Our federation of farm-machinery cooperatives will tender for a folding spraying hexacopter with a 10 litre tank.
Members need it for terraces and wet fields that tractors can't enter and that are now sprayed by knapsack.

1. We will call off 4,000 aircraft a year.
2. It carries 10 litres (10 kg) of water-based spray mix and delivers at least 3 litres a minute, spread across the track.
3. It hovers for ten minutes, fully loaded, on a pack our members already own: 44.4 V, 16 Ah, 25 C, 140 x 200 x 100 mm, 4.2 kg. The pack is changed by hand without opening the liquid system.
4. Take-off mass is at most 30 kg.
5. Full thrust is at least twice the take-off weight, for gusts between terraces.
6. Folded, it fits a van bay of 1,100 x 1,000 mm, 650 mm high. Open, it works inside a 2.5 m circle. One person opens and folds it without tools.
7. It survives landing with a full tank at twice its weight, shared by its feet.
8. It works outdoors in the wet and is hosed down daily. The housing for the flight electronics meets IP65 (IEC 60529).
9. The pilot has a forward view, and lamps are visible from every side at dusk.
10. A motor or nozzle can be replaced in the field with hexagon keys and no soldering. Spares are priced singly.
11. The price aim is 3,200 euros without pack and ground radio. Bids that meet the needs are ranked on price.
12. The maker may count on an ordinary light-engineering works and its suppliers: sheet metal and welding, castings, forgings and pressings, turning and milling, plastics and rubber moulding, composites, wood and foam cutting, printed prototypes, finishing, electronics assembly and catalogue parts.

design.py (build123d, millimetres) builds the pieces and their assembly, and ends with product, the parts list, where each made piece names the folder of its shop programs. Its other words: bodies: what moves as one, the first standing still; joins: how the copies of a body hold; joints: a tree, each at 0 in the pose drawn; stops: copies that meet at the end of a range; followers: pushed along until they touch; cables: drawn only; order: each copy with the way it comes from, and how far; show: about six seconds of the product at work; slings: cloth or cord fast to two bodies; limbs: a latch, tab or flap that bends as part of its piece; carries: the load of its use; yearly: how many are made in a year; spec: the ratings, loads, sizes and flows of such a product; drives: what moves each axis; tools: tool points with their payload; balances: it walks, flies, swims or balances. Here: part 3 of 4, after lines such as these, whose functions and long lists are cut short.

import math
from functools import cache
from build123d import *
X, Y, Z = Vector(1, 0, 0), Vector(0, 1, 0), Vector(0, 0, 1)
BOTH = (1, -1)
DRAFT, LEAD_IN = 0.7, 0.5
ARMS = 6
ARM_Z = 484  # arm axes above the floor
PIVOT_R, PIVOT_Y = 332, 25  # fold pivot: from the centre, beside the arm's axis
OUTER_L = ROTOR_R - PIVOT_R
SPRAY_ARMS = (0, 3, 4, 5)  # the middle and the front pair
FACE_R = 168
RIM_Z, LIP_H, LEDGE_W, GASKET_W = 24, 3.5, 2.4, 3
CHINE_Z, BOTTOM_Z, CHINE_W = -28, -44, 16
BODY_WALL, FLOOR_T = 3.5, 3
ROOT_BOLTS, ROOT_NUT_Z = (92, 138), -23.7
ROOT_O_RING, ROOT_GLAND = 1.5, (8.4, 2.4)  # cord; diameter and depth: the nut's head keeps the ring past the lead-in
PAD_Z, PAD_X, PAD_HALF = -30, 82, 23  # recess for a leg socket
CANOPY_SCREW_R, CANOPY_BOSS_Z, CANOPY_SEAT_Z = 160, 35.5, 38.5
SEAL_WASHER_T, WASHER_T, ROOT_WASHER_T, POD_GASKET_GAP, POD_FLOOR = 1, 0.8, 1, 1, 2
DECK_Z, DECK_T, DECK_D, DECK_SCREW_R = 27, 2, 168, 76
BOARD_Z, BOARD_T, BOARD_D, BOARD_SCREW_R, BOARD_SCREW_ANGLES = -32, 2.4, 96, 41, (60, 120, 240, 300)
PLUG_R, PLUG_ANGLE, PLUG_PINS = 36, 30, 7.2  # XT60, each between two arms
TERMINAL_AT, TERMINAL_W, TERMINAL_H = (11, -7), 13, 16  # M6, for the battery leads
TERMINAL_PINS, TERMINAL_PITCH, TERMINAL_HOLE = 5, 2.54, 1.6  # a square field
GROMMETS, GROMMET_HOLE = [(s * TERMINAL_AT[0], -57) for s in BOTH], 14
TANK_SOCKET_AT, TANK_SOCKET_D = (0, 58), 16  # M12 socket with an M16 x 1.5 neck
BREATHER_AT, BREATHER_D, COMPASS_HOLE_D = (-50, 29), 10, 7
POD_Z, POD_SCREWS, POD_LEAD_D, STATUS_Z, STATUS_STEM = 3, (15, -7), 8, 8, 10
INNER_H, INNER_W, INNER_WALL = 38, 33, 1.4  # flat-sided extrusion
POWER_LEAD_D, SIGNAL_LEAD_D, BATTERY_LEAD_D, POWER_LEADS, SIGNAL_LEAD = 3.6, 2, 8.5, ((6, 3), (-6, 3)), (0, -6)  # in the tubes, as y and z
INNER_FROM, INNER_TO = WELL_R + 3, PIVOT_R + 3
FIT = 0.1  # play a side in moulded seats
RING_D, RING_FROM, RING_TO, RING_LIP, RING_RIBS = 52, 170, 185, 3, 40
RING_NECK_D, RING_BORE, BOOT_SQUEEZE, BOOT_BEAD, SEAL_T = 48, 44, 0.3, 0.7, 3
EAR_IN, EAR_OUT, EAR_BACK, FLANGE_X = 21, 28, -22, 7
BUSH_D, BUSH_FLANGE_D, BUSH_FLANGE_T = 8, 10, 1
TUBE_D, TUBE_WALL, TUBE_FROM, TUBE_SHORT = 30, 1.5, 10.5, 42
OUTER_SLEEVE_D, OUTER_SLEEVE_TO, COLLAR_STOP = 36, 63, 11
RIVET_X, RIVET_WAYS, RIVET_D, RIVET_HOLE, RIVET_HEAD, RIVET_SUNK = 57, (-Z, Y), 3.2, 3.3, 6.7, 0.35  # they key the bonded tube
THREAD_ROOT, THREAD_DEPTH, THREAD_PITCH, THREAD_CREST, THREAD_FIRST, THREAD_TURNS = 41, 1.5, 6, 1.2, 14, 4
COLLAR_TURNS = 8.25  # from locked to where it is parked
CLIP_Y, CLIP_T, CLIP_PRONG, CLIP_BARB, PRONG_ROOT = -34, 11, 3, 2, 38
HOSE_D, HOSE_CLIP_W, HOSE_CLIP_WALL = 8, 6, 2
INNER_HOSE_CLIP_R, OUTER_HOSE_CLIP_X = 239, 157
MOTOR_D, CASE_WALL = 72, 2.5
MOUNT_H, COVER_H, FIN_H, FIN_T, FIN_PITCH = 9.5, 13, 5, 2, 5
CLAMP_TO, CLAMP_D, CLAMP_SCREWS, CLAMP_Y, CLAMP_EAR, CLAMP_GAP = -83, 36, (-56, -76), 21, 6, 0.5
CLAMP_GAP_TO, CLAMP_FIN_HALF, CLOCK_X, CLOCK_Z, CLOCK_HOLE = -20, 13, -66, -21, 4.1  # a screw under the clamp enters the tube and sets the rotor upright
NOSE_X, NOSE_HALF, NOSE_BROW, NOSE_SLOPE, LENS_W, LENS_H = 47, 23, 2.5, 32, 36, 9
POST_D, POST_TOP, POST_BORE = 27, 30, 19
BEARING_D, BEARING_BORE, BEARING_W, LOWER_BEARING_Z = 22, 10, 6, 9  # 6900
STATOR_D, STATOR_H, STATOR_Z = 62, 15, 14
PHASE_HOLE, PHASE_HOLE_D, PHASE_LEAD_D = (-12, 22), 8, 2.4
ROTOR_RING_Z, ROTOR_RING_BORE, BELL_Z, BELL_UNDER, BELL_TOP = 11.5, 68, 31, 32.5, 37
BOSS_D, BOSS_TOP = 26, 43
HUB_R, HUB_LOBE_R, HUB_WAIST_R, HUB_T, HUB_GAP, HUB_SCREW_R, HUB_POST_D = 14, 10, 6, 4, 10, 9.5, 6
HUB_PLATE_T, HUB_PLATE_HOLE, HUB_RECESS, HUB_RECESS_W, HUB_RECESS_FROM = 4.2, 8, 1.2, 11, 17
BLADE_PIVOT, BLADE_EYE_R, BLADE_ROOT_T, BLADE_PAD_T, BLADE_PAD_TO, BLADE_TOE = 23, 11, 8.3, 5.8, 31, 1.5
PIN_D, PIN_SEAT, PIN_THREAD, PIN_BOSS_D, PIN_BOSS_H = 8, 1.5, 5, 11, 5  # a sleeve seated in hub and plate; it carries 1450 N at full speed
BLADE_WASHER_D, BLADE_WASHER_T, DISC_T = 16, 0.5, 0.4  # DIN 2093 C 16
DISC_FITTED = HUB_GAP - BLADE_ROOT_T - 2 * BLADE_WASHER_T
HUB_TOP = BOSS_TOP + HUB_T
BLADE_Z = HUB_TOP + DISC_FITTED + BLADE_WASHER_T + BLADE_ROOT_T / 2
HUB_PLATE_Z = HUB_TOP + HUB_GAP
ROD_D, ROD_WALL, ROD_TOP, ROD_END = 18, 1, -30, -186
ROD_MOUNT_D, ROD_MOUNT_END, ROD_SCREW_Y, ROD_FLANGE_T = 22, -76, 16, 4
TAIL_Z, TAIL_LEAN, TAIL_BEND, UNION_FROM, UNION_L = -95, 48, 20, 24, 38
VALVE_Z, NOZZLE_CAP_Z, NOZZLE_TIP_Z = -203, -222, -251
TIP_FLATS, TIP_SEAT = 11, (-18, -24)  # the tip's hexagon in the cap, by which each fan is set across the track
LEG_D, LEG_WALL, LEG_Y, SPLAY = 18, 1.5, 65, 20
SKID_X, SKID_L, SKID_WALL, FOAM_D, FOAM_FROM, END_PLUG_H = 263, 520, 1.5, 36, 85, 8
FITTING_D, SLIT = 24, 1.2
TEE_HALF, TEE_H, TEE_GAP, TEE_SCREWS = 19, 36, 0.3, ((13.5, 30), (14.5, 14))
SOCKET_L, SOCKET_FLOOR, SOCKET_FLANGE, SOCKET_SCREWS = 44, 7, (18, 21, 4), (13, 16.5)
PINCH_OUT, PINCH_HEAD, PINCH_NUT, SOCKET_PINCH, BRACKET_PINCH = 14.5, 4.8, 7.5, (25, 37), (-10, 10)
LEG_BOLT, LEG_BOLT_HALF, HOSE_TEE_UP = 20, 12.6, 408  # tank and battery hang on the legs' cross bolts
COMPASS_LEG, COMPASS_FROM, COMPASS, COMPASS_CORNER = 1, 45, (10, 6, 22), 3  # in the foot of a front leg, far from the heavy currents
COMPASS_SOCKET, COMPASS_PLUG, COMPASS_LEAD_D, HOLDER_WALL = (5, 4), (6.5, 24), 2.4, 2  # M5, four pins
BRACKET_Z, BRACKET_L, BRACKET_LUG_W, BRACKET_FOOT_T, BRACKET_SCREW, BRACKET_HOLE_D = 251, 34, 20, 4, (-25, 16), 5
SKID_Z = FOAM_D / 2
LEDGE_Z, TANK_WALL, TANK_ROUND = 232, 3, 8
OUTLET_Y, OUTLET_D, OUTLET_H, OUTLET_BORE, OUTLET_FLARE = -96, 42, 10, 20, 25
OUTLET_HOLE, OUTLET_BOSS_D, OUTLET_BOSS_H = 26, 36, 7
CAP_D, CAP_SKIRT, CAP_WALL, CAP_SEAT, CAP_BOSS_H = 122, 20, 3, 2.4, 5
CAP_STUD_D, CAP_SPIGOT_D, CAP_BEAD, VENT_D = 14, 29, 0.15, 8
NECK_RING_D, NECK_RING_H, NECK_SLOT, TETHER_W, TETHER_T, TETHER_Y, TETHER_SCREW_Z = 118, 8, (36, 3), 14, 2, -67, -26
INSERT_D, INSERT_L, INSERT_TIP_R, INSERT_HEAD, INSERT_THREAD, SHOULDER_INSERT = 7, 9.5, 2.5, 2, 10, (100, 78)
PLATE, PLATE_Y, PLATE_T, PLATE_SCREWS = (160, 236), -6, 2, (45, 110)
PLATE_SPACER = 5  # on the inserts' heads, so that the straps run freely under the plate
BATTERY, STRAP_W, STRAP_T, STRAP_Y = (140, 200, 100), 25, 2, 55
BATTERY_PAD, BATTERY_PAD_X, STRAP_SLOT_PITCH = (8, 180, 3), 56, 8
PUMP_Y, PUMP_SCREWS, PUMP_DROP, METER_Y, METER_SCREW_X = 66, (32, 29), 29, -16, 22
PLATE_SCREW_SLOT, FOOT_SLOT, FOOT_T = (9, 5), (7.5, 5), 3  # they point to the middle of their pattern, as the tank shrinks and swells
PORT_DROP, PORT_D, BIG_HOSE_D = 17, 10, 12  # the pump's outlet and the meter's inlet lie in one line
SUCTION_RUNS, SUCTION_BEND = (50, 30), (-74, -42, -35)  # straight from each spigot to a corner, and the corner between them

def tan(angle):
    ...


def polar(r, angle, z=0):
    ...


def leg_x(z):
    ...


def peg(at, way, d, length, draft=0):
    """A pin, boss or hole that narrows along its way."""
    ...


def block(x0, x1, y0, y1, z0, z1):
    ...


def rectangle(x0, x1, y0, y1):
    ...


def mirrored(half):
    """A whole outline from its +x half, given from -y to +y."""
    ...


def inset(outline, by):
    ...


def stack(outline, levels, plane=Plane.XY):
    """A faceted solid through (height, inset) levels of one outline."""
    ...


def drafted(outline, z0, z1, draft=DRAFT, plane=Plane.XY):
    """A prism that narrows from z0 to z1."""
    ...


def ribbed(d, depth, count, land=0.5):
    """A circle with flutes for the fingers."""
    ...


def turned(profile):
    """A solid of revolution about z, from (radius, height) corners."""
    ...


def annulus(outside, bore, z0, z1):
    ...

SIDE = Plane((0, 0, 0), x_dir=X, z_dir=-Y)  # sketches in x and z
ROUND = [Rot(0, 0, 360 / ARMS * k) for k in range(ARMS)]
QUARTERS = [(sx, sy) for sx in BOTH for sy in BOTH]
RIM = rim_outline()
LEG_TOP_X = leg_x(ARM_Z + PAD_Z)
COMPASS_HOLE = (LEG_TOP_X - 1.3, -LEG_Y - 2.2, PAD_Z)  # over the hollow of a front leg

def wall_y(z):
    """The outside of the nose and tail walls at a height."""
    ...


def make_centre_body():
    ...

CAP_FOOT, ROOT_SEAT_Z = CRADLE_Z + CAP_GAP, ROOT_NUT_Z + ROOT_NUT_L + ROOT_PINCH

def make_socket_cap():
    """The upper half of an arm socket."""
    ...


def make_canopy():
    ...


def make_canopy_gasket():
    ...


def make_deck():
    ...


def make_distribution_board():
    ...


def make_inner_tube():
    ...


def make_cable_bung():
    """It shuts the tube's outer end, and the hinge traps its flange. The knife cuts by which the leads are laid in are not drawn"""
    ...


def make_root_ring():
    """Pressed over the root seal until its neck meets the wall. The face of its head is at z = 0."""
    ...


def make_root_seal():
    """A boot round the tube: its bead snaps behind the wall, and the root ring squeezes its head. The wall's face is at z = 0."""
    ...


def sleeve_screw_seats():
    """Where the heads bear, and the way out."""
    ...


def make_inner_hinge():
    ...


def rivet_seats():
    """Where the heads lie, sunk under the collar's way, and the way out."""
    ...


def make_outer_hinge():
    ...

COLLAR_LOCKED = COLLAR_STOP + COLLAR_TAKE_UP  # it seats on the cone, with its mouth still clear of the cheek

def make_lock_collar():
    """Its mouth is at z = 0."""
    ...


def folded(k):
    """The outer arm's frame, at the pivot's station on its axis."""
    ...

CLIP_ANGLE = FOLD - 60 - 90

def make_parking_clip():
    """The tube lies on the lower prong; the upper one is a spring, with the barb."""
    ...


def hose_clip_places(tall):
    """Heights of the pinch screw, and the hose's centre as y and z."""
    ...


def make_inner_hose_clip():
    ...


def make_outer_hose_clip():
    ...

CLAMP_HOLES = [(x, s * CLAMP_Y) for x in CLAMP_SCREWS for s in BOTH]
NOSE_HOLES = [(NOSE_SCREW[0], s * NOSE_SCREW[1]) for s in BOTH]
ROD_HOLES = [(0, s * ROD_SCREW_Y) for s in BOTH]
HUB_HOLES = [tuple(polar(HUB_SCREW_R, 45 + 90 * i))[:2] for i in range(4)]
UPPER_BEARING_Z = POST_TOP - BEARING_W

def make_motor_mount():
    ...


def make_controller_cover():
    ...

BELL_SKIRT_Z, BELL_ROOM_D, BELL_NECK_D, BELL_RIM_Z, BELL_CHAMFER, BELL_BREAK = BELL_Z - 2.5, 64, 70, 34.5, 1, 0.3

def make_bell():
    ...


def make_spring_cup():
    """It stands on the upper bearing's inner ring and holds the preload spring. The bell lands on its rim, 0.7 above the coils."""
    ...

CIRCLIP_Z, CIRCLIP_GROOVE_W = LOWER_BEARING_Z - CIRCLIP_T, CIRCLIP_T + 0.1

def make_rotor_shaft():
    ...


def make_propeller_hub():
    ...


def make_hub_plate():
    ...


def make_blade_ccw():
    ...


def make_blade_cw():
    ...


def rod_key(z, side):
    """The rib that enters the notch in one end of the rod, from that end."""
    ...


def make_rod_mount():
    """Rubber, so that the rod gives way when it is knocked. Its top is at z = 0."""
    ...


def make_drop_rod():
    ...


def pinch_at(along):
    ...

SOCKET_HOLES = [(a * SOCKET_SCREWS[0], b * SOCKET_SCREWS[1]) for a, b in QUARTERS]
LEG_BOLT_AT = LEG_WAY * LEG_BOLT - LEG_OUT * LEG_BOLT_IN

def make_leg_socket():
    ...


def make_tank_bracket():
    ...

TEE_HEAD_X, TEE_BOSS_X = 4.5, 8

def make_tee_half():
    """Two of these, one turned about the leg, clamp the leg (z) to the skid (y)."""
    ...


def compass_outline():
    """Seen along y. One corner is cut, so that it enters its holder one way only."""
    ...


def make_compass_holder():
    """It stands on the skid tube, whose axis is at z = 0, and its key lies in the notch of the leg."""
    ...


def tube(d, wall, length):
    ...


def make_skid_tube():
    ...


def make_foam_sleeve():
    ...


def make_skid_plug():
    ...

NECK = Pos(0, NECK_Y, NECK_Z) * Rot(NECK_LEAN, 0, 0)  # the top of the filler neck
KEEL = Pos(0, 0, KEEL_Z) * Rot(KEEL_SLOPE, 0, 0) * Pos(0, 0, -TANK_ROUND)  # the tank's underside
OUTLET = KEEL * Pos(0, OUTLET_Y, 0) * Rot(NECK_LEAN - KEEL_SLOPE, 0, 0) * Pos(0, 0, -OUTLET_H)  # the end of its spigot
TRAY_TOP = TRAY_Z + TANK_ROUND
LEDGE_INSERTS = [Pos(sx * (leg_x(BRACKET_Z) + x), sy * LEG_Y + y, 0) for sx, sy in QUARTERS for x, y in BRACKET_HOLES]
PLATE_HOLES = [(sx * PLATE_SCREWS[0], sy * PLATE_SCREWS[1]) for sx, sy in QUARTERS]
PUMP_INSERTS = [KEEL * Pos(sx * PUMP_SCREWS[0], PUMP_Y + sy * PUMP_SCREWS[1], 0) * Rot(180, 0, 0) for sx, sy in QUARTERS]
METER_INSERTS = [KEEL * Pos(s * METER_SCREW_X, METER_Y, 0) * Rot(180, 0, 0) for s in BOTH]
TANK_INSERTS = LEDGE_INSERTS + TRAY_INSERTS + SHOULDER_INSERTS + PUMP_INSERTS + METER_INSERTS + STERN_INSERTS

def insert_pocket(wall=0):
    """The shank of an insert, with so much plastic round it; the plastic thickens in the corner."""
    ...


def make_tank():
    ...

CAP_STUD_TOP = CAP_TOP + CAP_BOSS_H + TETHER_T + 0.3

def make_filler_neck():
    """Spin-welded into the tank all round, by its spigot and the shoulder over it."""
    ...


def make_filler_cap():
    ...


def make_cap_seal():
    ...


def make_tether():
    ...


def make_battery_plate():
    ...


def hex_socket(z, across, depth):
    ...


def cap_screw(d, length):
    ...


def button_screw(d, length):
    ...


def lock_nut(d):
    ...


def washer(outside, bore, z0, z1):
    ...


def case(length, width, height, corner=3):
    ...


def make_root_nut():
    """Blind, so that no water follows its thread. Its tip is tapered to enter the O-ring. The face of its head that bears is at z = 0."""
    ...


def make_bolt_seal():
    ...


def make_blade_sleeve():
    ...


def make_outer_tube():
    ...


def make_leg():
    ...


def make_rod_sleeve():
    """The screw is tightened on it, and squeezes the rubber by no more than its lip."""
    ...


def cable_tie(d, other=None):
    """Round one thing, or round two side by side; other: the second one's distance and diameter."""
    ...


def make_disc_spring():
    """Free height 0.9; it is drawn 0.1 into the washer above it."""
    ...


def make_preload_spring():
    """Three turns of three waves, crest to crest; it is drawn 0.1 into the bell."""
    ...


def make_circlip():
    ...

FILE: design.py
def make_stator():
    with BuildPart() as stator:
        with BuildSketch(Plane.XY.offset(STATOR_Z)):
            Circle(19)
            with PolarLocations(STATOR_D / 4, 24):
                Rectangle(STATOR_D / 2 + 1, 2.5)
            with PolarLocations(STATOR_D / 2, 24):
                Rectangle(3, 6)
            Circle(STATOR_D / 2, mode=Mode.INTERSECT)
            Circle(POST_D / 2 + 0.02, mode=Mode.SUBTRACT)
        extrude(amount=STATOR_H)
        with BuildSketch(Plane.XY.offset(STATOR_Z - 2.5)):  # the coils
            with PolarLocations(24, 24):
                Trapezoid(6.4, 9, 85, rotation=90)
        extrude(amount=STATOR_H + 5)
    return stator.part


def make_magnet_ring():
    with BuildPart() as ring:
        add(annulus(MOTOR_D, ROTOR_RING_BORE, ROTOR_RING_Z, BELL_Z))
        with BuildSketch(Plane.XY.offset(STATOR_Z)):
            with PolarLocations(STATOR_D / 2 + 2, 28):
                Rectangle(3.2, 5.6)
        extrude(amount=BELL_SKIRT_Z - STATOR_Z - 0.2)
    return ring.part


def make_navigation_lamp():
    with BuildPart() as lamp:
        add(block(NOSE_X - 11, NOSE_X - 3.3, -LENS_W / 2 - 1, LENS_W / 2 + 1, -LENS_H, 0))
        with BuildSketch(Plane.XY.offset(-LENS_H)):
            with Locations((NOSE_X + 1.5 - 80, 0)):
                Circle(80)
            Polygon(*rectangle(NOSE_X - 4, NOSE_X + 5, -LENS_W / 2, LENS_W / 2), align=None, mode=Mode.INTERSECT)
        extrude(amount=LENS_H)
    return lamp.part


def barbs(d, foot, length):
    """The profile of a hose spigot, from its foot to its tip."""
    r, step = d / 2, length / 3
    return [(r, foot), (r, foot + step), (r + 0.4, foot + step), (r, foot + 2 * step), (r + 0.4, foot + 2 * step), (r - 0.7, foot + length)]


def port(at, way, length):
    return Plane(at, z_dir=way) * turned([(0, -5), (PORT_D / 2, -5), *barbs(PORT_D, 0, length)[1:], (0, length)])


VALVE_X, NOZZLE_PINCH = -20, Vector(13.8, 0, ROD_END + 5)


def make_nozzle_body():
    with BuildPart() as body:
        add(turned([(0, NOZZLE_CAP_Z - 16), (8, NOZZLE_CAP_Z - 16), (8, NOZZLE_CAP_Z + 2), (7, NOZZLE_CAP_Z + 3), (7, VALVE_Z - 10), (10, VALVE_Z - 8), (10, ROD_END - 3), (11.5, ROD_END - 2), (11.5, ROD_END + 9),
                    (ROD_D / 2, ROD_END + 9), (ROD_D / 2, ROD_END), *barbs(6, ROD_END, 14), (0, ROD_END + 14)]))
        add([peg((0, 0, VALVE_Z), -X, 19, -VALVE_X + 10), block(10, 17, -4.5, 7.5, ROD_END + 1, ROD_END + 9), rod_key(ROD_END, 1)])
        add([peg((0, 0, ROD_END + 15), -Z, 3, 80), block(8, 18, -SLIT / 2, SLIT / 2, ROD_END, ROD_END + 10), peg(NOZZLE_PINCH, -Y, 3.2, 8), peg(NOZZLE_PINCH, Y, 2.4, 8)], mode=Mode.SUBTRACT)
    return body.part


def make_valve_cap():
    with BuildPart() as cap:
        add(drafted(ribbed(28, 1, 10), 0, 11, 2))
        add(turned([(0, 11), (12.5, 11), (9.5, 21), (7, 23), (0, 23)]))
        add(peg((0, 0, 0), Z, 19, 10), mode=Mode.SUBTRACT)
    return cap.part


def make_nozzle_cap():
    with BuildPart() as cap:
        add(turned([(8, 0), (15, 0), (15.5, -2), (15, -14), (12, -17), (11.5, TIP_SEAT[1]), (0, TIP_SEAT[1]), (0, TIP_SEAT[0]), (8, TIP_SEAT[0])]))
        add([drafted([(s * 12, -5), (s * 19, -7), (s * 21, -22), (s * 17, -23), (s * 10, -18)], -1.6, 1.6, 0, Plane.YZ) for s in BOTH])
        add(hex_socket(TIP_SEAT[0], TIP_FLATS + FIT, TIP_SEAT[0] - TIP_SEAT[1]), mode=Mode.SUBTRACT)
    return cap.part


def make_fan_tip():
    """Its slit, and so its fan, lies along x."""
    (seat, mouth), end, r = TIP_SEAT, NOZZLE_TIP_Z - NOZZLE_CAP_Z, TIP_FLATS / 2 - FIT
    with BuildPart() as tip:
        add([turned([(0, seat + 2), (8, seat + 2), (8, seat), (r, seat), (r, end + 2), (4, end), (0, end)]), hex_socket(seat, TIP_FLATS, seat - mouth)])
        add([turned([(0, seat + 2), (1, seat + 2), (0.6, end), (0, end)]), block(-7, 7, -0.6, 0.6, end, end + 2)], mode=Mode.SUBTRACT)
    return tip.part


TAIL = Pos(0, 0, TAIL_Z) * Rot(0, -TAIL_LEAN, 0)  # z runs out of the rod's slot

def make_hose_tail():
    with BuildPart() as hose:
        with BuildLine() as way:
            FilletPolyline((0, 0, ROD_END), (0, 0, TAIL_Z), (TAIL * Pos(0, 0, UNION_FROM + 15)).position, radius=TAIL_BEND)
        with BuildSketch(Plane.XY.offset(ROD_END)):
            Circle(HOSE_D / 2)
            Circle(HOSE_D / 2 - 1.5, mode=Mode.SUBTRACT)
        sweep(path=way.line)
    return hose.part


def make_union():
    with BuildPart() as union:
        add(turned([(4, 8), (5, 8), (5, 4), (6.5, 4), (6.5, 13), (5.2, 16), (5.2, UNION_L - 16), (6.5, UNION_L - 13), (6.5, UNION_L - 4), (5, UNION_L - 4), (5, UNION_L - 8), (4, UNION_L - 8), (4, UNION_L - 15), (2.5, UNION_L - 15), (2.5, 15), (4, 15)]))
    return union.part


def make_release_collar():
    with BuildPart() as collar:
        add(turned([(4, 0), (6.8, 0), (6.8, 2.5), (5, 2.5), (5, 8), (4, 8)]))
    return collar.part


TEE_ARM, TEE_D, TEE_STEM_D = 20, 13, 12.6


def make_hose_tee():
    with BuildPart() as tee:
        add([peg((-TEE_ARM, 0, 0), X, TEE_D, 2 * TEE_ARM), peg((0, 0, 0), -Z, TEE_STEM_D, TEE_ARM)])
        add([peg((-TEE_ARM, 0, 0), X, HOSE_D, 2 * TEE_ARM), peg((0, 0, 0), -Z, HOSE_D - 0.04, TEE_ARM)], mode=Mode.SUBTRACT)
    return tee.part


POD_W, POD_H, POD_DEPTH, POD_LAMP_X, POD_LAMP_D = 104, 34, 33, 35, 17
POD_HOLES = [(s * POD_SCREWS[0], POD_SCREWS[1] - POD_Z) for s in BOTH]


def make_camera_pod():
    """z points forward from the nose wall, y up."""
    with BuildPart() as pod:
        with BuildSketch(Plane.XY.offset(4)):
            SlotOverall(POD_W, POD_H)
        extrude(amount=POD_DEPTH - 4)
        chamfer(pod.edges().group_by(Axis.Z)[-1], 2.5)
        add(stack([(-27, -16), (27, -16), (29, 12), (22, 21), (-22, 21), (-29, 12)], [(0, 0), (POD_DEPTH, 0), (POD_DEPTH + 4, 3)]))
        add(peg((0, 0, POD_DEPTH), Z, 16, 10, 6))
        add([peg((s * POD_LAMP_X, 0, POD_DEPTH), -Z, POD_LAMP_D, 2) for s in BOTH] + [peg((0, 0, POD_DEPTH + 10), -Z, 9, 1.5)], mode=Mode.SUBTRACT)
        add([peg((x, y, 0), -Z, 6, POD_GASKET_GAP) for x, y in POD_HOLES])
        add([hole for x, y in POD_HOLES for hole in (peg((x, y, POD_FLOOR), -Z, 3.4, 5), peg((x, y, POD_FLOOR), Z, 6.4, 50))], mode=Mode.SUBTRACT)
    return pod.part


def make_pod_gasket():
    with BuildPart() as gasket:
        with BuildSketch(Plane.XY.offset(-POD_GASKET_GAP - 0.25)):
            RectangleRounded(52, 32, 4)
            Circle(POD_LEAD_D / 2, mode=Mode.SUBTRACT)
            with Locations(POD_HOLES):
                Circle(3, mode=Mode.SUBTRACT)
        extrude(amount=POD_GASKET_GAP + 0.5)
    return gasket.part


def make_status_lamp():
    with BuildPart() as lamp:
        add(stack([(-11, -11), (11, -11), (16, 13), (-16, 13)], [(0, 0), (3, 0.5), (5, 2.5)]))
        add(peg((0, 0, 0), -Z, STATUS_STEM - 0.1, 9))
    return lamp.part


def grommet(hole, bore, panel, lip):
    r = hole / 2
    with BuildPart() as part:
        add(turned([(bore / 2, -lip), (r + lip - 0.5, -lip), (r + lip, 0), (r, 0), (r, panel), (r + lip / 2, panel), (r - 0.3, panel + 1.25 * lip), (bore / 2, panel + 1.25 * lip)]))
    return part.part


GROMMET_SLEEVE_D, GROMMET_SLEEVE_Z = BATTERY_LEAD_D + 2.5, FLOOR_T + 3


def make_sleeve_grommet():
    """A tie squeezes its sleeve onto the battery lead."""
    collar = grommet(GROMMET_HOLE, BATTERY_LEAD_D, FLOOR_T, 2)
    with BuildPart() as part:
        add([collar, annulus(GROMMET_SLEEVE_D, BATTERY_LEAD_D, FLOOR_T, GROMMET_SLEEVE_Z + 4.5)])
    return part.part


def make_breather():
    """Its membrane lets air through for the barometers, and keeps water out."""
    r = BREATHER_D / 2
    with BuildPart() as vent:
        add(turned([(0, -5), (r + 2, -5), (r + 3, -4), (r + 3, 0), (r, 0), (r, FLOOR_T), (r + 0.7, FLOOR_T), (r - 0.7, FLOOR_T + 3), (r - 2, FLOOR_T + 3), (r - 2, -2), (0, -2)]))
        add([peg((0, 0, -2.6), polar(1, a), 1.6, r + 4) for a in range(0, 360, 90)], mode=Mode.SUBTRACT)
    return vent.part


SOCKET_FACE, SOCKET_TAIL, PLUG_REACH, PLUG_TURN, PLUG_ARM, TANK_LEAD_D = 4, 15, 8.5, 26, 29, 5.5  # M12, A-coded


def make_tank_socket():
    """The panel's face is at z = 0."""
    with BuildPart() as socket:
        add([peg((0, 0, 0), -Z, 20, SOCKET_FACE), peg((0, 0, 0), Z, TANK_SOCKET_D, SOCKET_TAIL)])
        add(peg((0, 0, -SOCKET_FACE), Z, 12, PLUG_REACH + 0.5), mode=Mode.SUBTRACT)
    return socket.part


def make_socket_nut():
    with BuildPart() as nut:
        with BuildSketch():
            RegularPolygon(9.5, 6, major_radius=False)
        extrude(amount=3)
        Hole(TANK_SOCKET_D / 2)
    return nut.part


def make_tank_plug():
    """Angled; it stands in the socket's frame."""
    tip = PLUG_REACH - SOCKET_FACE
    with BuildPart() as plug:
        add([peg((0, 0, tip), -Z, 12, PLUG_REACH), peg((0, 0, -SOCKET_FACE), -Z, 20, 6), peg((0, 0, -SOCKET_FACE), -Z, 19, PLUG_TURN + 1), peg((0, 0, tip - PLUG_TURN), X, 16, PLUG_ARM)])
    return plug.part


def make_compass():
    with BuildPart() as compass:
        with BuildSketch(SIDE):
            Polygon(*compass_outline(), align=None)
        extrude(amount=COMPASS[1] / 2, both=True)
        add(peg((0, 0, COMPASS_FROM + COMPASS[2]), Z, *COMPASS_SOCKET))
    return compass.part


def make_compass_plug():
    """Its mouth is at z = 0."""
    d, length = COMPASS_PLUG
    with BuildPart() as plug:
        add(turned([(0, 0), (d / 2, 0), (d / 2, length - 8), (COMPASS_LEAD_D / 2 + 0.8, length), (0, length)]))
        add(peg((0, 0, 0), Z, COMPASS_SOCKET[0], COMPASS_SOCKET[1] + 1), mode=Mode.SUBTRACT)
    return plug.part


def make_battery_terminal():
    with BuildPart() as terminal:
        add(case(TERMINAL_W, TERMINAL_W, TERMINAL_H, 1))
        with BuildSketch(), GridLocations(TERMINAL_PITCH, TERMINAL_PITCH, TERMINAL_PINS, TERMINAL_PINS):
            Rectangle(1, 1)
        extrude(amount=-BOARD_T - 1.5)
        add(peg((0, 0, TERMINAL_H), -Z, 6, TERMINAL_H - 3), mode=Mode.SUBTRACT)
    return terminal.part


LUG_W, LUG_T, LUG_REACH, LUG_TUBE = 12, 2, 24, 7.5  # 16 mm2, M6


def make_cable_lug():
    with BuildPart() as lug:
        with BuildSketch():
            with Locations((LUG_W / 4, 0)):
                SlotCenterToCenter(LUG_W / 2, LUG_W)
            Circle(3.2, mode=Mode.SUBTRACT)
        extrude(amount=LUG_T)
        add(peg((LUG_REACH, 0, LUG_TUBE / 2), -X, LUG_TUBE, LUG_REACH - 9))
        add(peg((LUG_REACH, 0, LUG_TUBE / 2), -X, 5.5, 11), mode=Mode.SUBTRACT)
    return lug.part


def make_hinge_bush():
    """The ear's face is at z = 0."""
    r, length = BUSH_D / 2 + 0.04, EAR_OUT - EAR_IN - 0.2
    with BuildPart() as bush:
        add(turned([(2.525, BUSH_FLANGE_T), (BUSH_FLANGE_D / 2, BUSH_FLANGE_T), (BUSH_FLANGE_D / 2, 0), (r, 0), (r, 1 - length), (r - 0.4, -length), (2.525, -length)]))
    return bush.part


def make_tube_rivet():
    """As set."""
    r, grip = RIVET_D / 2, OUTER_SLEEVE_D / 2 - RIVET_SUNK - TUBE_D / 2 + TUBE_WALL + 0.1
    with BuildPart() as rivet:
        add(turned([(1, 0.2), (RIVET_HEAD / 2, 0.1), (RIVET_HEAD / 2, 0), (r, (r - RIVET_HEAD / 2) * tan(30)), (r, -grip), (r + 0.7, -grip - 0.3), (r + 0.7, -grip - 1.5), (r, -grip - RIVET_D), (0, -grip - RIVET_D), (0, -1), (1, -1)]))
    return rivet.part


def make_tank_insert():
    """It is set hot in a moulded pocket. The knurl and the groove that the plastic fills are not drawn"""
    shank = insert_pocket()
    with BuildPart() as insert:
        add([shank, peg((0, 0, 0), Z, INSERT_D + 2, INSERT_HEAD)])
        add(peg((0, 0, INSERT_HEAD), -Z, 4, INSERT_THREAD), mode=Mode.SUBTRACT)
    return insert.part


def make_vent_valve():
    """Its head keeps the tether on the cap's stud, and four prongs snap under the cap."""
    top, under, r = CAP_STUD_TOP, CAP_SEAT + CAP_BOSS_H, VENT_D / 2
    with BuildPart() as vent:
        add(turned([(0.8, top + 2.5), (11, top + 2.5), (13, top), (r, top), (r, under), (r + 0.4, under), (r - 0.4, under - 2.5), (r - 0.9, under - 2.5), (r - 0.9, top), (0.8, top)]))
        add([Rot(0, 0, a) * block(-r - 1, r + 1, -0.6, 0.6, under - 3, top - 0.5) for a in (0, 90)], mode=Mode.SUBTRACT)
    return vent.part


OUTLET_DROP, OUTLET_REACH, OUTLET_SEAL, OUTLET_SHANK, OUTLET_PASSAGE = 16, 36, 1.6, OUTLET_BOSS_H + 1, 14


def make_outlet_boss():
    """Spin-welded to the tank, whose underside is at z = 0."""
    with BuildPart() as boss:
        add([annulus(OUTLET_BOSS_D, OUTLET_BORE, -OUTLET_BOSS_H, 0), annulus(OUTLET_HOLE - 2 * FIT, OUTLET_BORE, 0, TANK_WALL)])
    return boss.part


def make_tank_outlet():
    """An elbow that unscrews from below, with the strainer on it; the boss's face is at z = 0."""
    with BuildPart() as outlet:
        add(drafted(ribbed(OUTLET_D - 8, 1, 16), -OUTLET_SEAL, -9, 1))
        add([peg((0, 0, -4), -Z, 18, OUTLET_DROP + 3), peg((0, 0, -OUTLET_DROP), -X, PORT_D, 20), port((12 - OUTLET_REACH, 0, -OUTLET_DROP), -X, 12), peg((0, 0, -4), Z, OUTLET_BORE, OUTLET_SHANK + 4)])
        add([peg((0, 0, OUTLET_SHANK), -Z, OUTLET_PASSAGE, OUTLET_SHANK + OUTLET_DROP + 4), peg((0, 0, -OUTLET_DROP), -X, 7, OUTLET_REACH)], mode=Mode.SUBTRACT)
    return outlet.part


def make_strainer():
    """A thimble that passes through the boss."""
    stem, top = OUTLET_PASSAGE / 2 + 0.03, OUTLET_SHANK + 32
    with BuildPart() as strainer:
        add(turned([(stem - 1.5, 0), (stem - 0.4, 0), (stem, 1), (stem, OUTLET_SHANK), (8.7, OUTLET_SHANK), (8.2, top), (0, top), (0, top - 2), (stem - 1.5, top - 2)]))
        add([block(-10, 10, -4, 4, z, z + 1.5) for z in range(OUTLET_SHANK + 2, top - 3, 3)], mode=Mode.SUBTRACT)
    return strainer.part


PUMP_PORTS, PUMP_PORT_Y, PUMP_BELL, PORT_L = (-19, 0), -38, (27, 58), 10


def foot_slots(places):
    with BuildPart() as slots:
        with BuildSketch():
            for x, y in places:
                with Locations((x, y)):
                    SlotOverall(*FOOT_SLOT, rotation=math.degrees(math.atan2(y, x)))
        extrude(amount=-FOOT_T)
    return slots.part


def make_pump():
    """Foot on z = 0, shaft along x."""
    with BuildPart() as pump:
        add(block(-40, 40, -35, 35, -FOOT_T, 0))
        add([peg((-52, 0, -PUMP_DROP), X, 48, 77), block(-40, 22, -15, 15, -PUMP_DROP, -2), peg((24, 0, -PUMP_DROP), X, 34, 29)])
        add([part for x in PUMP_PORTS for part in (peg((x, 0, -PORT_DROP), -Y, PORT_D, -PUMP_PORT_Y - PORT_L), port((x, PUMP_PORT_Y + PORT_L, -PORT_DROP), -Y, PORT_L))])
        add([peg((x, PUMP_PORT_Y, -PORT_DROP), Y, 7, 34) for x in PUMP_PORTS] + [peg((PUMP_PORTS[0] - 4, -4, -PORT_DROP), X, 12, 36)], mode=Mode.SUBTRACT)
        add(foot_slots([(sx * PUMP_SCREWS[0], sy * PUMP_SCREWS[1]) for sx, sy in QUARTERS]), mode=Mode.SUBTRACT)
    return pump.part


def make_pump_rotor():
    length = PUMP_BELL[1] - PUMP_BELL[0]
    with BuildPart() as rotor:
        add(turned([(17.1, 0), (21, 0), (21, length - 2), (19, length), (0, length), (0, length - 4.9), (17.1, length - 4.9)]))
    return rotor.part


METER_HALF, METER_STEM = 27, 14
DELIVERY_FROM, DELIVERY_TO = METER_HALF - PORT_L, PUMP_Y + PUMP_PORT_Y + PORT_L - METER_Y  # the hose between meter and pump


def make_flow_meter():
    with BuildPart() as meter:
        with BuildSketch():
            SlotCenterToCenter(2 * METER_SCREW_X, 14)
        extrude(amount=-FOOT_T)
        add([peg((0, 0, 0), -Z, 32, 28), peg((0, -METER_HALF, -PORT_DROP), Y, PORT_D, METER_HALF), port((0, DELIVERY_FROM, -PORT_DROP), Y, PORT_L), peg((0, -METER_HALF, -PORT_DROP), -Y, HOSE_D, METER_STEM)])
        add([peg((0, METER_HALF, -PORT_DROP), -Y, 6, 2 * METER_HALF + METER_STEM), foot_slots([(s * METER_SCREW_X, 0) for s in BOTH])], mode=Mode.SUBTRACT)
    return meter.part


def make_battery():
    with BuildPart() as battery:
        Box(*BATTERY, align=(Align.CENTER, Align.CENTER, Align.MIN))
        fillet(battery.edges(), 6)
    return battery.part


def make_battery_strap():
    """A loop round battery and plate; the plate's top is at z = 0."""
    wide, high = BATTERY[0], BATTERY[2] + BATTERY_PAD[2] + PLATE_T
    with BuildPart() as strap:
        with BuildSketch(SIDE):
            with Locations((0, high / 2 - PLATE_T)):
                RectangleRounded(wide + 2 * STRAP_T, high + 2 * STRAP_T, STRAP_T + 1)
                RectangleRounded(wide, high, 1, mode=Mode.SUBTRACT)
        extrude(amount=STRAP_W / 2, both=True)
    return strap.part


def make_end_strap():
    """Lengthwise over battery and cross straps; each end is turned back through a pair of slots. The plate's top is at z = 0."""
    end, top = BATTERY[1] / 2, BATTERY[2] + BATTERY_PAD[2] + STRAP_T
    tail, under = end + STRAP_SLOT_PITCH, -PLATE_T - STRAP_T
    outline = [(end, top), (end, under), (tail + STRAP_T, under), (tail + STRAP_T, 2), (end + STRAP_T, 25), (end + STRAP_T, top + STRAP_T - 1), (end + STRAP_T - 1, top + STRAP_T)]
    with BuildPart() as strap:
        with BuildSketch(Plane.YZ):
            Polygon(*mirrored(outline), align=None)
            for s in BOTH:
                Polygon(*[(s * y, z) for y, z in ((end + STRAP_T, -PLATE_T), (tail, -PLATE_T), (tail, 1.4), (end + STRAP_T, 18.6))][::s], align=None, mode=Mode.SUBTRACT)
        extrude(amount=STRAP_W / 2, both=True)
    return strap.part


# ---------------------------------------------------------------- where the pieces go

def facing(at, way):
    """A place whose z points that way."""
    return Plane(at, z_dir=way).location


EACH = range(ARMS)
ALONG_X, OVER = Rot(0, 90, 0), Rot(180, 0, 0)
BODY = Pos(0, 0, ARM_Z)
ROOTS = [BODY * turn for turn in ROUND]
HINGES = [root * Pos(PIVOT_R, 0, 0) for root in ROOTS]
OUTERS = [folded(k) for k in EACH]
DRIVES = [outer * Pos(OUTER_L, 0, 0) for outer in OUTERS]
DROPS = [DRIVES[k] for k in SPRAY_ARMS]
TIPS = [DRIVES[k] * Pos(0, 0, NOZZLE_CAP_Z) * ROUND[k].inverse() for k in SPRAY_ARMS]  # with the arms open every fan lies across the track
CLIPS = [hinge * Pos(0, CLIP_Y, 0) * Rot(0, 0, CLIP_ANGLE) for hinge in HINGES]
COLLARS = [outer * Plane((COLLAR_LOCKED, 0, 0), x_dir=Y, z_dir=X).location * Pos(0, 0, COLLAR_TURNS * THREAD_PITCH) * Rot(0, 0, 360 * COLLAR_TURNS) for outer in OUTERS]
BLADE_PINS = [[drive * Pos(0, s * BLADE_PIVOT, 0) * Rot(0, 0, 180 + s * BLADE_TOE) for s in BOTH] for drive in DRIVES]
PINS = [pin for pair in BLADE_PINS for pin in pair]
SIDES = [Rot(0, 0, 0), Rot(0, 0, 180)]
SKIDS = [side * Pos(SKID_X, 0, SKID_Z) * Rot(0, -SPLAY, 0) for side in SIDES]
FEET = [skid * Pos(0, s * LEG_Y, 0) for skid in SKIDS for s in BOTH]
SOCKETS = [side * Pos(LEG_TOP_X, s * LEG_Y, ARM_Z + PAD_Z) for side in SIDES for s in BOTH]
BRACKETS = [side * Pos(leg_x(BRACKET_Z), s * LEG_Y, BRACKET_Z) for side in SIDES for s in BOTH]
TEE_HALVES = [foot * side for foot in FEET for side in SIDES]
SKID_ENDS = [skid * Rot(-90 * s, 0, 0) for skid in SKIDS for s in BOTH]
TANK = Pos(0, 0, LEDGE_Z)
FILLER = TANK * NECK
PLATE_AT = TANK * Pos(0, PLATE_Y, TRAY_TOP + INSERT_HEAD + PLATE_SPACER)
TRAY = PLATE_AT * Pos(0, 0, PLATE_T)
PACK = TRAY * Pos(0, 0, BATTERY_PAD[2])
PUMP = TANK * KEEL * Pos(0, PUMP_Y, -INSERT_HEAD)
METER = TANK * KEEL * Pos(0, METER_Y, -INSERT_HEAD)
SPLITTER = METER * Pos(0, -METER_HALF - TEE_ARM, -PORT_DROP) * Rot(90, 0, 0)
FRONT_LEGS, TEE_OFF = (1, 2), (LEG_D + TEE_D) / 2
SIDE_TEES = [FEET[k] * Pos(TEE_OFF, 0, HOSE_TEE_UP) * Rot(0, 0, 90) for k in FRONT_LEGS]
BOARD = BODY * Pos(0, 0, BOARD_Z)
DECK = BODY * Pos(0, 0, DECK_Z + DECK_T)
POD = BODY * Pos(0, -wall_y(POD_Z), POD_Z) * Rot(90 + DRAFT, 0, 0) * Pos(0, 0, POD_GASKET_GAP)
STATUS = BODY * Rot(0, 0, 180) * Pos(0, -wall_y(STATUS_Z), STATUS_Z) * Rot(90 + DRAFT, 0, 0)
CONTROLLER, MODULE, RECEIVER, PUCK = (48, 70, 18), (26, 32, 16), (46, 30, 13), (42, 13)
MODULE_X, RECEIVER_Y, PUCK_Y, ESC, ESC_X = 48, -60, 62, (44, 32, 11), -6
PLUG, BATTERY_PLUG, ESC_PLUG = (16, 8, 24), (38, 46, 17), (30, 19, 9)  # XT60, QS10 and the drive's, each mated
BATTERY_PLUG_AT = PACK * Pos(-36, BATTERY[1] / 2 - 8, BATTERY[2])
ESC_BACK, ESC_PLUG_Z = ESC_X - ESC[0] / 2, -8
PIGTAIL = 65  # it brings the drive's plug out of the clamp; the pair is mated in the open, and then goes into the tube
SLACK_FROM, SLACK_TO, SLACK_R, SLACK_TURNS = 82, 222, 10.5, 3  # the arm's leads curl in the outer tube, and give 90 mm when the drive is drawn off
TERMINALS = [BOARD * Pos(s * TERMINAL_AT[0], TERMINAL_AT[1], BOARD_T) * Rot(0, 0, -90) for s in BOTH]
TANK_SOCKET = BODY * Pos(*TANK_SOCKET_AT, BOTTOM_Z)
ELBOW = TANK * OUTLET * Pos(0, 0, -OUTLET_BOSS_H)
DELIVERY = METER * facing((0, DELIVERY_FROM, -PORT_DROP), Y)
COMPASS_CURLS, COMPASS_CURL_R, COMPASS_CURL_PITCH = 7, 5.5, 33  # the lead's slack, as it lies in the leg
COMPASS_PLUG_AT = FEET[COMPASS_LEG] * Pos(0, 0, COMPASS_FROM + COMPASS[2])
ANTENNA, ANTENNA_Z = (50, 8, 1.2), 14


SUCTION_ENDS = [ELBOW * facing((12 - OUTLET_REACH, 0, -OUTLET_DROP), -X), PUMP * facing((PUMP_PORTS[0], PUMP_PORT_Y + PORT_L, -PORT_DROP), -Y)]  # the foot of each spigot


def make_controller_plug():
    """The mated pair on its pigtail; the controller's back is at x = 0. The three leads are drawn stiff"""
    length, _, high = ESC_PLUG
    pair = case(*ESC_PLUG, 2)
    with BuildPart() as plug:
        with Locations((-PIGTAIL - length / 2, 0, 0)):
            add(pair)
        add([peg((0, y, high / 2), -X, d, PIGTAIL) for y, d in (*((y, POWER_LEAD_D) for y, _ in POWER_LEADS), (0, SIGNAL_LEAD_D))])
    return plug.part


def make_suction_hose():
    """From the tank's outlet, under the splitter's hose and round the meter to the pump."""
    (a, a_out), (b, b_out) = ((end.position, (end * Pos(Z)).position - end.position) for end in SUCTION_ENDS)
    with BuildPart() as hose:
        with BuildLine() as way:
            FilletPolyline(a, a + a_out * SUCTION_RUNS[0], (TANK * KEEL * Pos(SUCTION_BEND)).position, b + b_out * SUCTION_RUNS[1], b, radius=3 * BIG_HOSE_D)
        with BuildSketch(Plane(a, z_dir=a_out)):
            Circle(BIG_HOSE_D / 2)
            Circle(BIG_HOSE_D / 2 - 1.5, mode=Mode.SUBTRACT)
        sweep(path=way.line)
    return hose.part


def antenna_place(side):
    """On the inside of the wall between a front and a middle arm."""
    a, b = (Vector(side * x, y, ANTENNA_Z) for x, y in inset(RIM, BODY_WALL + (RIM_Z - ANTENNA_Z + 4) * tan(DRAFT))[1:3])
    along = (b - a).normalized()
    return BODY * Plane((a + b) / 2, x_dir=along, z_dir=Z.cross(along) * side + Z * tan(DRAFT)).location


if __name__ == "__main__":
    def copies(piece, places):
        return [place * piece for place in places]

    def within(frames, *places):
        return [frame * place for frame in frames for place in places]

    assembly = Compound(children=[
        BODY * make_centre_body(),  # Centre body
        BODY * Pos(0, 0, RIM_Z) * make_canopy_gasket(),  # Canopy gasket
        BODY * make_canopy(),  # Canopy
        *copies(washer(4, 3, -4, 0), within(ROOTS, Pos(CANOPY_SCREW_R, 0, CANOPY_BOSS_Z))),  # Canopy insert
        *copies(washer(6, 3.1, 0, SEAL_WASHER_T), within(ROOTS, Pos(CANOPY_SCREW_R, 0, CANOPY_SEAT_Z)) + within([POD], *(Pos(x, y, POD_FLOOR) for x, y in POD_HOLES))),  # Sealing washer
        *copies(button_screw(3, 8), within(ROOTS, Pos(CANOPY_SCREW_R, 0, CANOPY_SEAT_Z + SEAL_WASHER_T))),  # Canopy screw
        *copies(make_sleeve_grommet(), [BODY * Pos(x, y, BOTTOM_Z) for x, y in GROMMETS]),  # Grommet
        BODY * Pos(COMPASS_HOLE) * grommet(COMPASS_HOLE_D, COMPASS_LEAD_D, FLOOR_T, 1),  # Compass grommet
        BODY * Pos(*BREATHER_AT, BOTTOM_Z) * make_breather(),  # Breather
        TANK_SOCKET * make_tank_socket(),  # Tank socket
        TANK_SOCKET * Pos(0, 0, FLOOR_T) * make_socket_nut(),  # Socket nut
        TANK_SOCKET * make_tank_plug(),  # Tank plug
        *copies(cable_tie(GROMMET_SLEEVE_D), [BODY * Pos(x, y, BOTTOM_Z + GROMMET_SLEEVE_Z) * Rot(0, 0, -90) for x, y in GROMMETS]),  # Lead tie
        BOARD * make_distribution_board(),  # Distribution board
        *copies(cap_screw(3, 10), [BOARD * Pos(polar(BOARD_SCREW_R, a, BOARD_T)) for a in BOARD_SCREW_ANGLES]),  # Board screw
        *copies(case(*PLUG, 1.5), within(ROOTS, Rot(0, 0, PLUG_ANGLE) * Pos(PLUG_R, 0, BOARD_Z + BOARD_T))),  # Drive plug
        *copies(make_battery_terminal(), TERMINALS),  # Battery terminal
        *copies(make_cable_lug(), within(TERMINALS, Pos(0, 0, TERMINAL_H))),  # Cable lug
        *copies(cap_screw(6, 12), within(TERMINALS, Pos(0, 0, TERMINAL_H + LUG_T))),  # Terminal screw
        BODY * Pos(0, 0, DECK_Z) * make_deck(),  # Deck
        *copies(cap_screw(3, 8), within(ROOTS, Pos(DECK_SCREW_R, 0, DECK_Z + DECK_T))),  # Deck screw
        DECK * case(*CONTROLLER),  # Flight controller
        DECK * Pos(MODULE_X, 0, 0) * case(*MODULE),  # Power module
        DECK * Pos(0, RECEIVER_Y, 0) * case(*RECEIVER),  # Receiver
        DECK * Pos(0, PUCK_Y, 0) * case(PUCK[0], PUCK[0], PUCK[1], 15),  # Satellite receiver
        *copies(case(*ANTENNA, 1), [antenna_place(s) for s in BOTH]),  # Antenna
        FEET[COMPASS_LEG] * make_compass_holder(),  # Compass holder
        FEET[COMPASS_LEG] * make_compass(),  # Compass
        COMPASS_PLUG_AT * make_compass_plug(),  # Compass plug
        POD * make_camera_pod(),  # Camera pod
        POD * make_pod_gasket(),  # Pod gasket
        *copies(washer(POD_LAMP_D, 0, -2, -0.5), within([POD], *(Pos(s * POD_LAMP_X, 0, POD_DEPTH) for s in BOTH))),  # Headlamp
        POD * Pos(0, 0, POD_DEPTH + 10) * washer(9, 0, -1.5, 0),  # Camera lens
        *copies(cap_screw(3, 12), within([POD], *(Pos(x, y, POD_FLOOR + SEAL_WASHER_T) for x, y in POD_HOLES))),  # Pod screw
        *copies(lock_nut(3), within([POD], *(Pos(x, y, -POD_GASKET_GAP - BODY_WALL - 0.2) * OVER for x, y in POD_HOLES))),  # Pod nut
        STATUS * make_status_lamp(),  # Status lamp
        *copies(make_inner_tube(), within(ROOTS, Pos(INNER_FROM, 0, 0))),  # Inner tube
        *copies(make_cable_bung(), within(ROOTS, Plane.YZ.offset(INNER_TO).location)),  # Cable bung
        *copies(make_root_seal(), within(ROOTS, Pos(FACE_R, 0, 0) * ALONG_X)),  # Root seal
        *copies(make_socket_cap(), ROOTS),  # Socket cap
        *copies(make_root_ring(), within(ROOTS, Pos(RING_FROM, 0, 0) * ALONG_X)),  # Root ring
        *copies(washer(12, 4.3, 0, ROOT_WASHER_T), within(ROOTS, *(Pos(x, 0, ROOT_SEAT_Z) for x in ROOT_BOLTS))),  # Root washer
        *copies(cap_screw(4, 12), within(ROOTS, *(Pos(x, 0, ROOT_SEAT_Z + ROOT_WASHER_T) for x in ROOT_BOLTS))),  # Root bolt
        *copies(make_bolt_seal(), within(ROOTS, *(Pos(x, 0, ROOT_NUT_Z + ROOT_GLAND[1] / 2) for x in ROOT_BOLTS))),  # Bolt seal
        *copies(make_root_nut(), within(ROOTS, *(Pos(x, 0, ROOT_NUT_Z) for x in ROOT_BOLTS))),  # Root nut
        *copies(make_inner_hose_clip(), within(ROOTS, Pos(INNER_HOSE_CLIP_R, 0, 0))),  # Inner hose clip
        *copies(cap_screw(3, 12), within(ROOTS, facing((INNER_HOSE_CLIP_R, -3.8, hose_clip_places(INNER_H)[0]), -Y))),  # Inner clip screw
        *copies(make_inner_hinge(), HINGES),  # Inner hinge
        *copies(button_screw(3, 8), within(HINGES, *(facing(at, out) for at, out in sleeve_screw_seats()))),  # Sleeve screw
        *copies(make_hinge_bush(), within(HINGES, Pos(0, PIVOT_Y, EAR_OUT), Pos(0, PIVOT_Y, -EAR_OUT) * OVER)),  # Hinge bush
        *copies(cap_screw(5, 65), within(HINGES, Pos(0, PIVOT_Y, EAR_OUT + BUSH_FLANGE_T))),  # Hinge bolt
        *copies(lock_nut(5), within(HINGES, Pos(0, PIVOT_Y, -EAR_OUT - BUSH_FLANGE_T) * OVER)),  # Hinge nut
        *copies(make_parking_clip(), CLIPS),  # Parking clip
        *copies(cap_screw(4, 65), within(HINGES, Pos(0, CLIP_Y, EAR_OUT))),  # Clip bolt
        *copies(lock_nut(4), within(HINGES, Pos(0, CLIP_Y, -EAR_OUT) * OVER)),  # Clip nut
        *copies(make_outer_hinge(), OUTERS),  # Outer hinge
        *copies(make_outer_tube(), OUTERS),  # Outer tube
        *copies(make_tube_rivet(), within(OUTERS, *(facing(at, out) for at, out in rivet_seats()))),  # Tube rivet
        *copies(make_lock_collar(), COLLARS),  # Lock collar
        *copies(make_outer_hose_clip(), within(OUTERS, Pos(OUTER_HOSE_CLIP_X, 0, 0) * Rot(0, 0, 180))),  # Outer hose clip
        *copies(cap_screw(3, 12), within(OUTERS, facing((OUTER_HOSE_CLIP_X, 3.8, hose_clip_places(TUBE_D)[0]), Y))),  # Outer clip screw
        *copies(make_motor_mount(), DRIVES),  # Motor mount
        *copies(make_controller_cover(), DRIVES),  # Controller cover
        *copies(cap_screw(3, 12), within(DRIVES, *(Pos(x, y, CLAMP_EAR) for x, y in CLAMP_HOLES))),  # Clamp screw
        *copies(cap_screw(3, 22), within(DRIVES, *(Pos(x, y, -COVER_H) * OVER for x, y in NOSE_HOLES))),  # Cover screw
        *copies(button_screw(4, 8), within(DRIVES, Pos(CLOCK_X, 0, CLOCK_Z) * OVER)),  # Clocking screw
        *copies(case(*ESC, 4), within(DRIVES, Pos(ESC_X, 0, CASE_WALL - COVER_H))),  # Speed controller
        *copies(make_controller_plug(), within(DRIVES, Pos(ESC_BACK, 0, ESC_PLUG_Z))),  # Controller plug
        *copies(grommet(PHASE_HOLE_D, 5.2, CASE_WALL, 1.2), within(DRIVES, Pos(*PHASE_HOLE, MOUNT_H - CASE_WALL))),  # Phase grommet
        *copies(make_navigation_lamp(), DRIVES),  # Navigation lamp
        *copies(make_stator(), DRIVES),  # Motor stator
        *copies(washer(BEARING_D, 14.4, 0, BEARING_W), within(DRIVES, Pos(0, 0, LOWER_BEARING_Z), Pos(0, 0, UPPER_BEARING_Z))),  # Bearing outer ring

        *copies(washer(13.8, BEARING_BORE, 0, BEARING_W), within(DRIVES, Pos(0, 0, LOWER_BEARING_Z), Pos(0, 0, UPPER_BEARING_Z))),  # Bearing inner ring
        *copies(make_magnet_ring(), DRIVES),  # Magnet ring
        *copies(make_bell(), DRIVES),  # Motor bell
        *copies(make_rotor_shaft(), DRIVES),  # Rotor shaft
        *copies(make_preload_spring(), DRIVES),  # Preload spring
        *copies(make_spring_cup(), DRIVES),  # Spring cup
        *copies(make_circlip(), within(DRIVES, Pos(0, 0, CIRCLIP_Z))),  # Shaft circlip
        *copies(make_propeller_hub(), within(DRIVES, Pos(0, 0, BOSS_TOP))),  # Propeller hub
        *copies(make_hub_plate(), within(DRIVES, Pos(0, 0, HUB_PLATE_Z))),  # Hub plate
        *copies(washer(HUB_POST_D, 3.2, 0, HUB_GAP), within(DRIVES, *(Pos(x, y, HUB_TOP) for x, y in HUB_HOLES))),  # Hub post
        *copies(cap_screw(3, 25), within(DRIVES, *(Pos(x, y, HUB_PLATE_Z + HUB_PLATE_T) for x, y in HUB_HOLES))),  # Hub screw
        *copies(make_blade_sleeve(), within(PINS, Pos(0, 0, HUB_TOP - PIN_SEAT))),  # Blade sleeve
        *copies(button_screw(PIN_THREAD, 22), within(PINS, Pos(0, 0, HUB_PLATE_Z + HUB_PLATE_T - HUB_RECESS))),  # Blade screw
        *copies(make_disc_spring(), within(PINS, Pos(0, 0, HUB_TOP))),  # Disc spring
        *copies(washer(BLADE_WASHER_D, PIN_D + 0.2, 0, BLADE_WASHER_T), within(PINS, Pos(0, 0, HUB_TOP + DISC_FITTED))),  # Spring seat
        *copies(washer(BLADE_WASHER_D, PIN_D + 0.2, -BLADE_WASHER_T, 0), within(PINS, Pos(0, 0, HUB_PLATE_Z))),  # Blade washer
        *copies(make_blade_cw(), within([pin for pair in BLADE_PINS[0::2] for pin in pair], Pos(0, 0, BLADE_Z))),  # Propeller blade CW
        *copies(make_blade_ccw(), within([pin for pair in BLADE_PINS[1::2] for pin in pair], Pos(0, 0, BLADE_Z))),  # Propeller blade CCW
        *copies(make_rod_mount(), within(DROPS, Pos(0, 0, -COVER_H - FIN_H))),  # Rod mount
        *copies(make_rod_sleeve(), within(DROPS, *(Pos(x, y, -COVER_H - FIN_H) for x, y in ROD_HOLES))),  # Rod sleeve
        *copies(cap_screw(3, 10), within(DROPS, *(Pos(x, y, -COVER_H - FIN_H - ROD_FLANGE_T) * OVER for x, y in ROD_HOLES))),  # Rod screw
        *copies(make_drop_rod(), DROPS),  # Drop rod
        *copies(make_nozzle_body(), DROPS),  # Nozzle body
        *copies(cap_screw(3, 12), within(DROPS, facing(NOZZLE_PINCH - Y * 4.5, -Y))),  # Nozzle screw
        *copies(make_valve_cap(), within(DROPS, facing((VALVE_X, 0, VALVE_Z), -X))),  # Anti-drip valve
        *copies(make_nozzle_cap(), within(DROPS, Pos(0, 0, NOZZLE_CAP_Z))),  # Nozzle cap
        *copies(make_fan_tip(), TIPS),  # Fan tip
        *copies(make_hose_tail(), DROPS),  # Hose tail
        *copies(washer(HOSE_D + 1, HOSE_D - 0.4, ROD_END + 1, ROD_END + 9), DROPS),  # Hose ferrule
        *copies(make_union(), within(DROPS, TAIL * Pos(0, 0, UNION_FROM))),  # Hose union
        *copies(make_release_collar(), within(DROPS, TAIL * Pos(0, 0, UNION_FROM), TAIL * Pos(0, 0, UNION_FROM + UNION_L) * OVER)),  # Release collar
        *copies(make_leg_socket(), SOCKETS),  # Leg socket
        *copies(cap_screw(4, 14), within(SOCKETS, *(Pos(x, y, -SOCKET_FLANGE[2] - 0.05) * OVER for x, y in SOCKET_HOLES))),  # Socket screw
        *copies(cap_screw(3, 12), within(SOCKETS, *(facing(pinch_at(along) - Y * PINCH_HEAD, -Y) for along in SOCKET_PINCH))),  # Socket pinch screw
        *copies(make_leg(), within(FEET, Pos(0, 0, LEG_D / 2))),  # Leg
        *copies(cap_screw(3, 30), within(SOCKETS, facing(LEG_BOLT_AT - Y * LEG_BOLT_HALF, -Y))),  # Leg bolt
        *copies(lock_nut(3), within(SOCKETS, facing(LEG_BOLT_AT + Y * LEG_BOLT_HALF, Y))),  # Leg nut
        *copies(make_tank_bracket(), BRACKETS),  # Tank bracket
        *copies(cap_screw(3, 12), within(BRACKETS, *(facing(pinch_at(along) - Y * PINCH_HEAD, -Y) for along in BRACKET_PINCH))),  # Bracket pinch screw
        *copies(make_tee_half(), TEE_HALVES),  # Tee half
        *copies(cap_screw(3, 12), within(TEE_HALVES, *(facing((TEE_HEAD_X, y, z), X) for y, z in TEE_SCREWS))),  # Tee screw
        *copies(make_skid_tube(), within(SKID_ENDS[::2], Pos(0, 0, -SKID_L / 2))),  # Skid tube
        *copies(make_foam_sleeve(), within(SKID_ENDS, Pos(0, 0, FOAM_FROM))),  # Foam sleeve
        *copies(make_skid_plug(), within(SKID_ENDS, Pos(0, 0, SKID_L / 2))),  # Skid plug
        TANK * make_tank(),  # Tank
        *copies(make_tank_insert(), within([TANK], *TANK_INSERTS)),  # Tank insert
        *copies(cap_screw(4, 12), within([TANK], *(p * Pos(0, 0, INSERT_HEAD + BRACKET_FOOT_T) for p in LEDGE_INSERTS))),  # Tank screw
        FILLER * make_filler_cap(),  # Filler cap
        FILLER * Pos(0, 0, CAP_SEAT - SEAL_T) * make_cap_seal(),  # Cap seal
        FILLER * make_filler_neck(),  # Filler neck
        FILLER * make_tether(),  # Tether
        FILLER * facing((0, TETHER_Y - TETHER_T, TETHER_SCREW_Z), -Y) * washer(9, 3.2, 0, WASHER_T),  # Tether washer
        FILLER * facing((0, TETHER_Y - TETHER_T - WASHER_T, TETHER_SCREW_Z), -Y) * cap_screw(3, 12),  # Tether screw
        FILLER * make_vent_valve(),  # Vent valve
        TANK * OUTLET * make_outlet_boss(),  # Outlet boss
        ELBOW * make_strainer(),  # Strainer
        ELBOW * washer(OUTLET_D - 8, OUTLET_BORE, -OUTLET_SEAL - 0.2, 0.2),  # Outlet seal
        ELBOW * make_tank_outlet(),  # Tank outlet
        PUMP * make_pump(),  # Pump
        PUMP * Pos(PUMP_BELL[0], 0, -PUMP_DROP) * ALONG_X * make_pump_rotor(),  # Pump rotor
        METER * make_flow_meter(),  # Flow meter
        DELIVERY * tube(BIG_HOSE_D, 1.5, DELIVERY_TO - DELIVERY_FROM),  # Delivery hose
        make_suction_hose(),  # Suction hose
        *copies(washer(BIG_HOSE_D + 1, BIG_HOSE_D - 0.4, -3, 3), within([DELIVERY, DELIVERY * Pos(0, 0, DELIVERY_TO - DELIVERY_FROM - PORT_L), *SUCTION_ENDS], Pos(0, 0, PORT_L / 2))),  # Hose clamp
        *copies(washer(9, 4.3, 0, WASHER_T), within([TANK], *(p * Pos(0, 0, INSERT_HEAD + FOOT_T) for p in PUMP_INSERTS + METER_INSERTS))),  # Pump washer
        *copies(cap_screw(4, 10), within([TANK], *(p * Pos(0, 0, INSERT_HEAD + FOOT_T + WASHER_T) for p in PUMP_INSERTS + METER_INSERTS))),  # Pump screw
        *copies(make_hose_tee(), [SPLITTER, *SIDE_TEES]),  # Hose tee
        *copies(cable_tie(LEG_D, (TEE_OFF, TEE_STEM_D)), [FEET[k] * Pos(0, 0, HOSE_TEE_UP - 13) for k in FRONT_LEGS]),  # Hose tie
        PLATE_AT * make_battery_plate(),  # Battery plate
        *copies(washer(8, 4.3, -PLATE_SPACER, 0), within([PLATE_AT], *(Pos(x, y, 0) for x, y in PLATE_HOLES))),  # Plate spacer
        *copies(button_screw(4, 14), within([TRAY], *(Pos(x, y, 0) for x, y in PLATE_HOLES))),  # Plate screw
        *copies(case(*BATTERY_PAD, 1.5), within([TRAY], *(Pos(s * BATTERY_PAD_X, 0, 0) for s in BOTH))),  # Battery pad
        PACK * make_battery(),  # Battery
        *copies(make_battery_strap(), within([TRAY], *(Pos(0, s * STRAP_Y, 0) for s in BOTH))),  # Battery strap
        TRAY * make_end_strap(),  # End strap
        BATTERY_PLUG_AT * case(*BATTERY_PLUG),  # Battery plug
    ])


# ---------------------------------------------------------------- the product

def at(frame, x=0, y=0, z=0):
    return [round(v, 3) for v in (frame * Pos(x, y, z)).position]


def way(frame, direction):
    return [round(v, 5) for v in (frame * Pos(direction)).position - frame.position]


def of(name, k, each=1):
    """The copies of a piece that belong to arm, leg or drop k."""
    return [f"{name}-{k * each + i + 1}" for i in range(each)]


def one(name, k):
    return f"{name}-{k % ARMS + 1}"


def blade_of(k, i):
    return f"Propeller blade {'CCW' if k % 2 else 'CW'}-{k // 2 * 2 + i + 1}"


def made(folder, material, finish, **more):
    return {"folder": folder, "material": material, "finish": finish, **more}


def bought(name, material, finish, grams, **more):
    return {"bought": name, "material": material, "finish": finish, "grams": grams, **more}
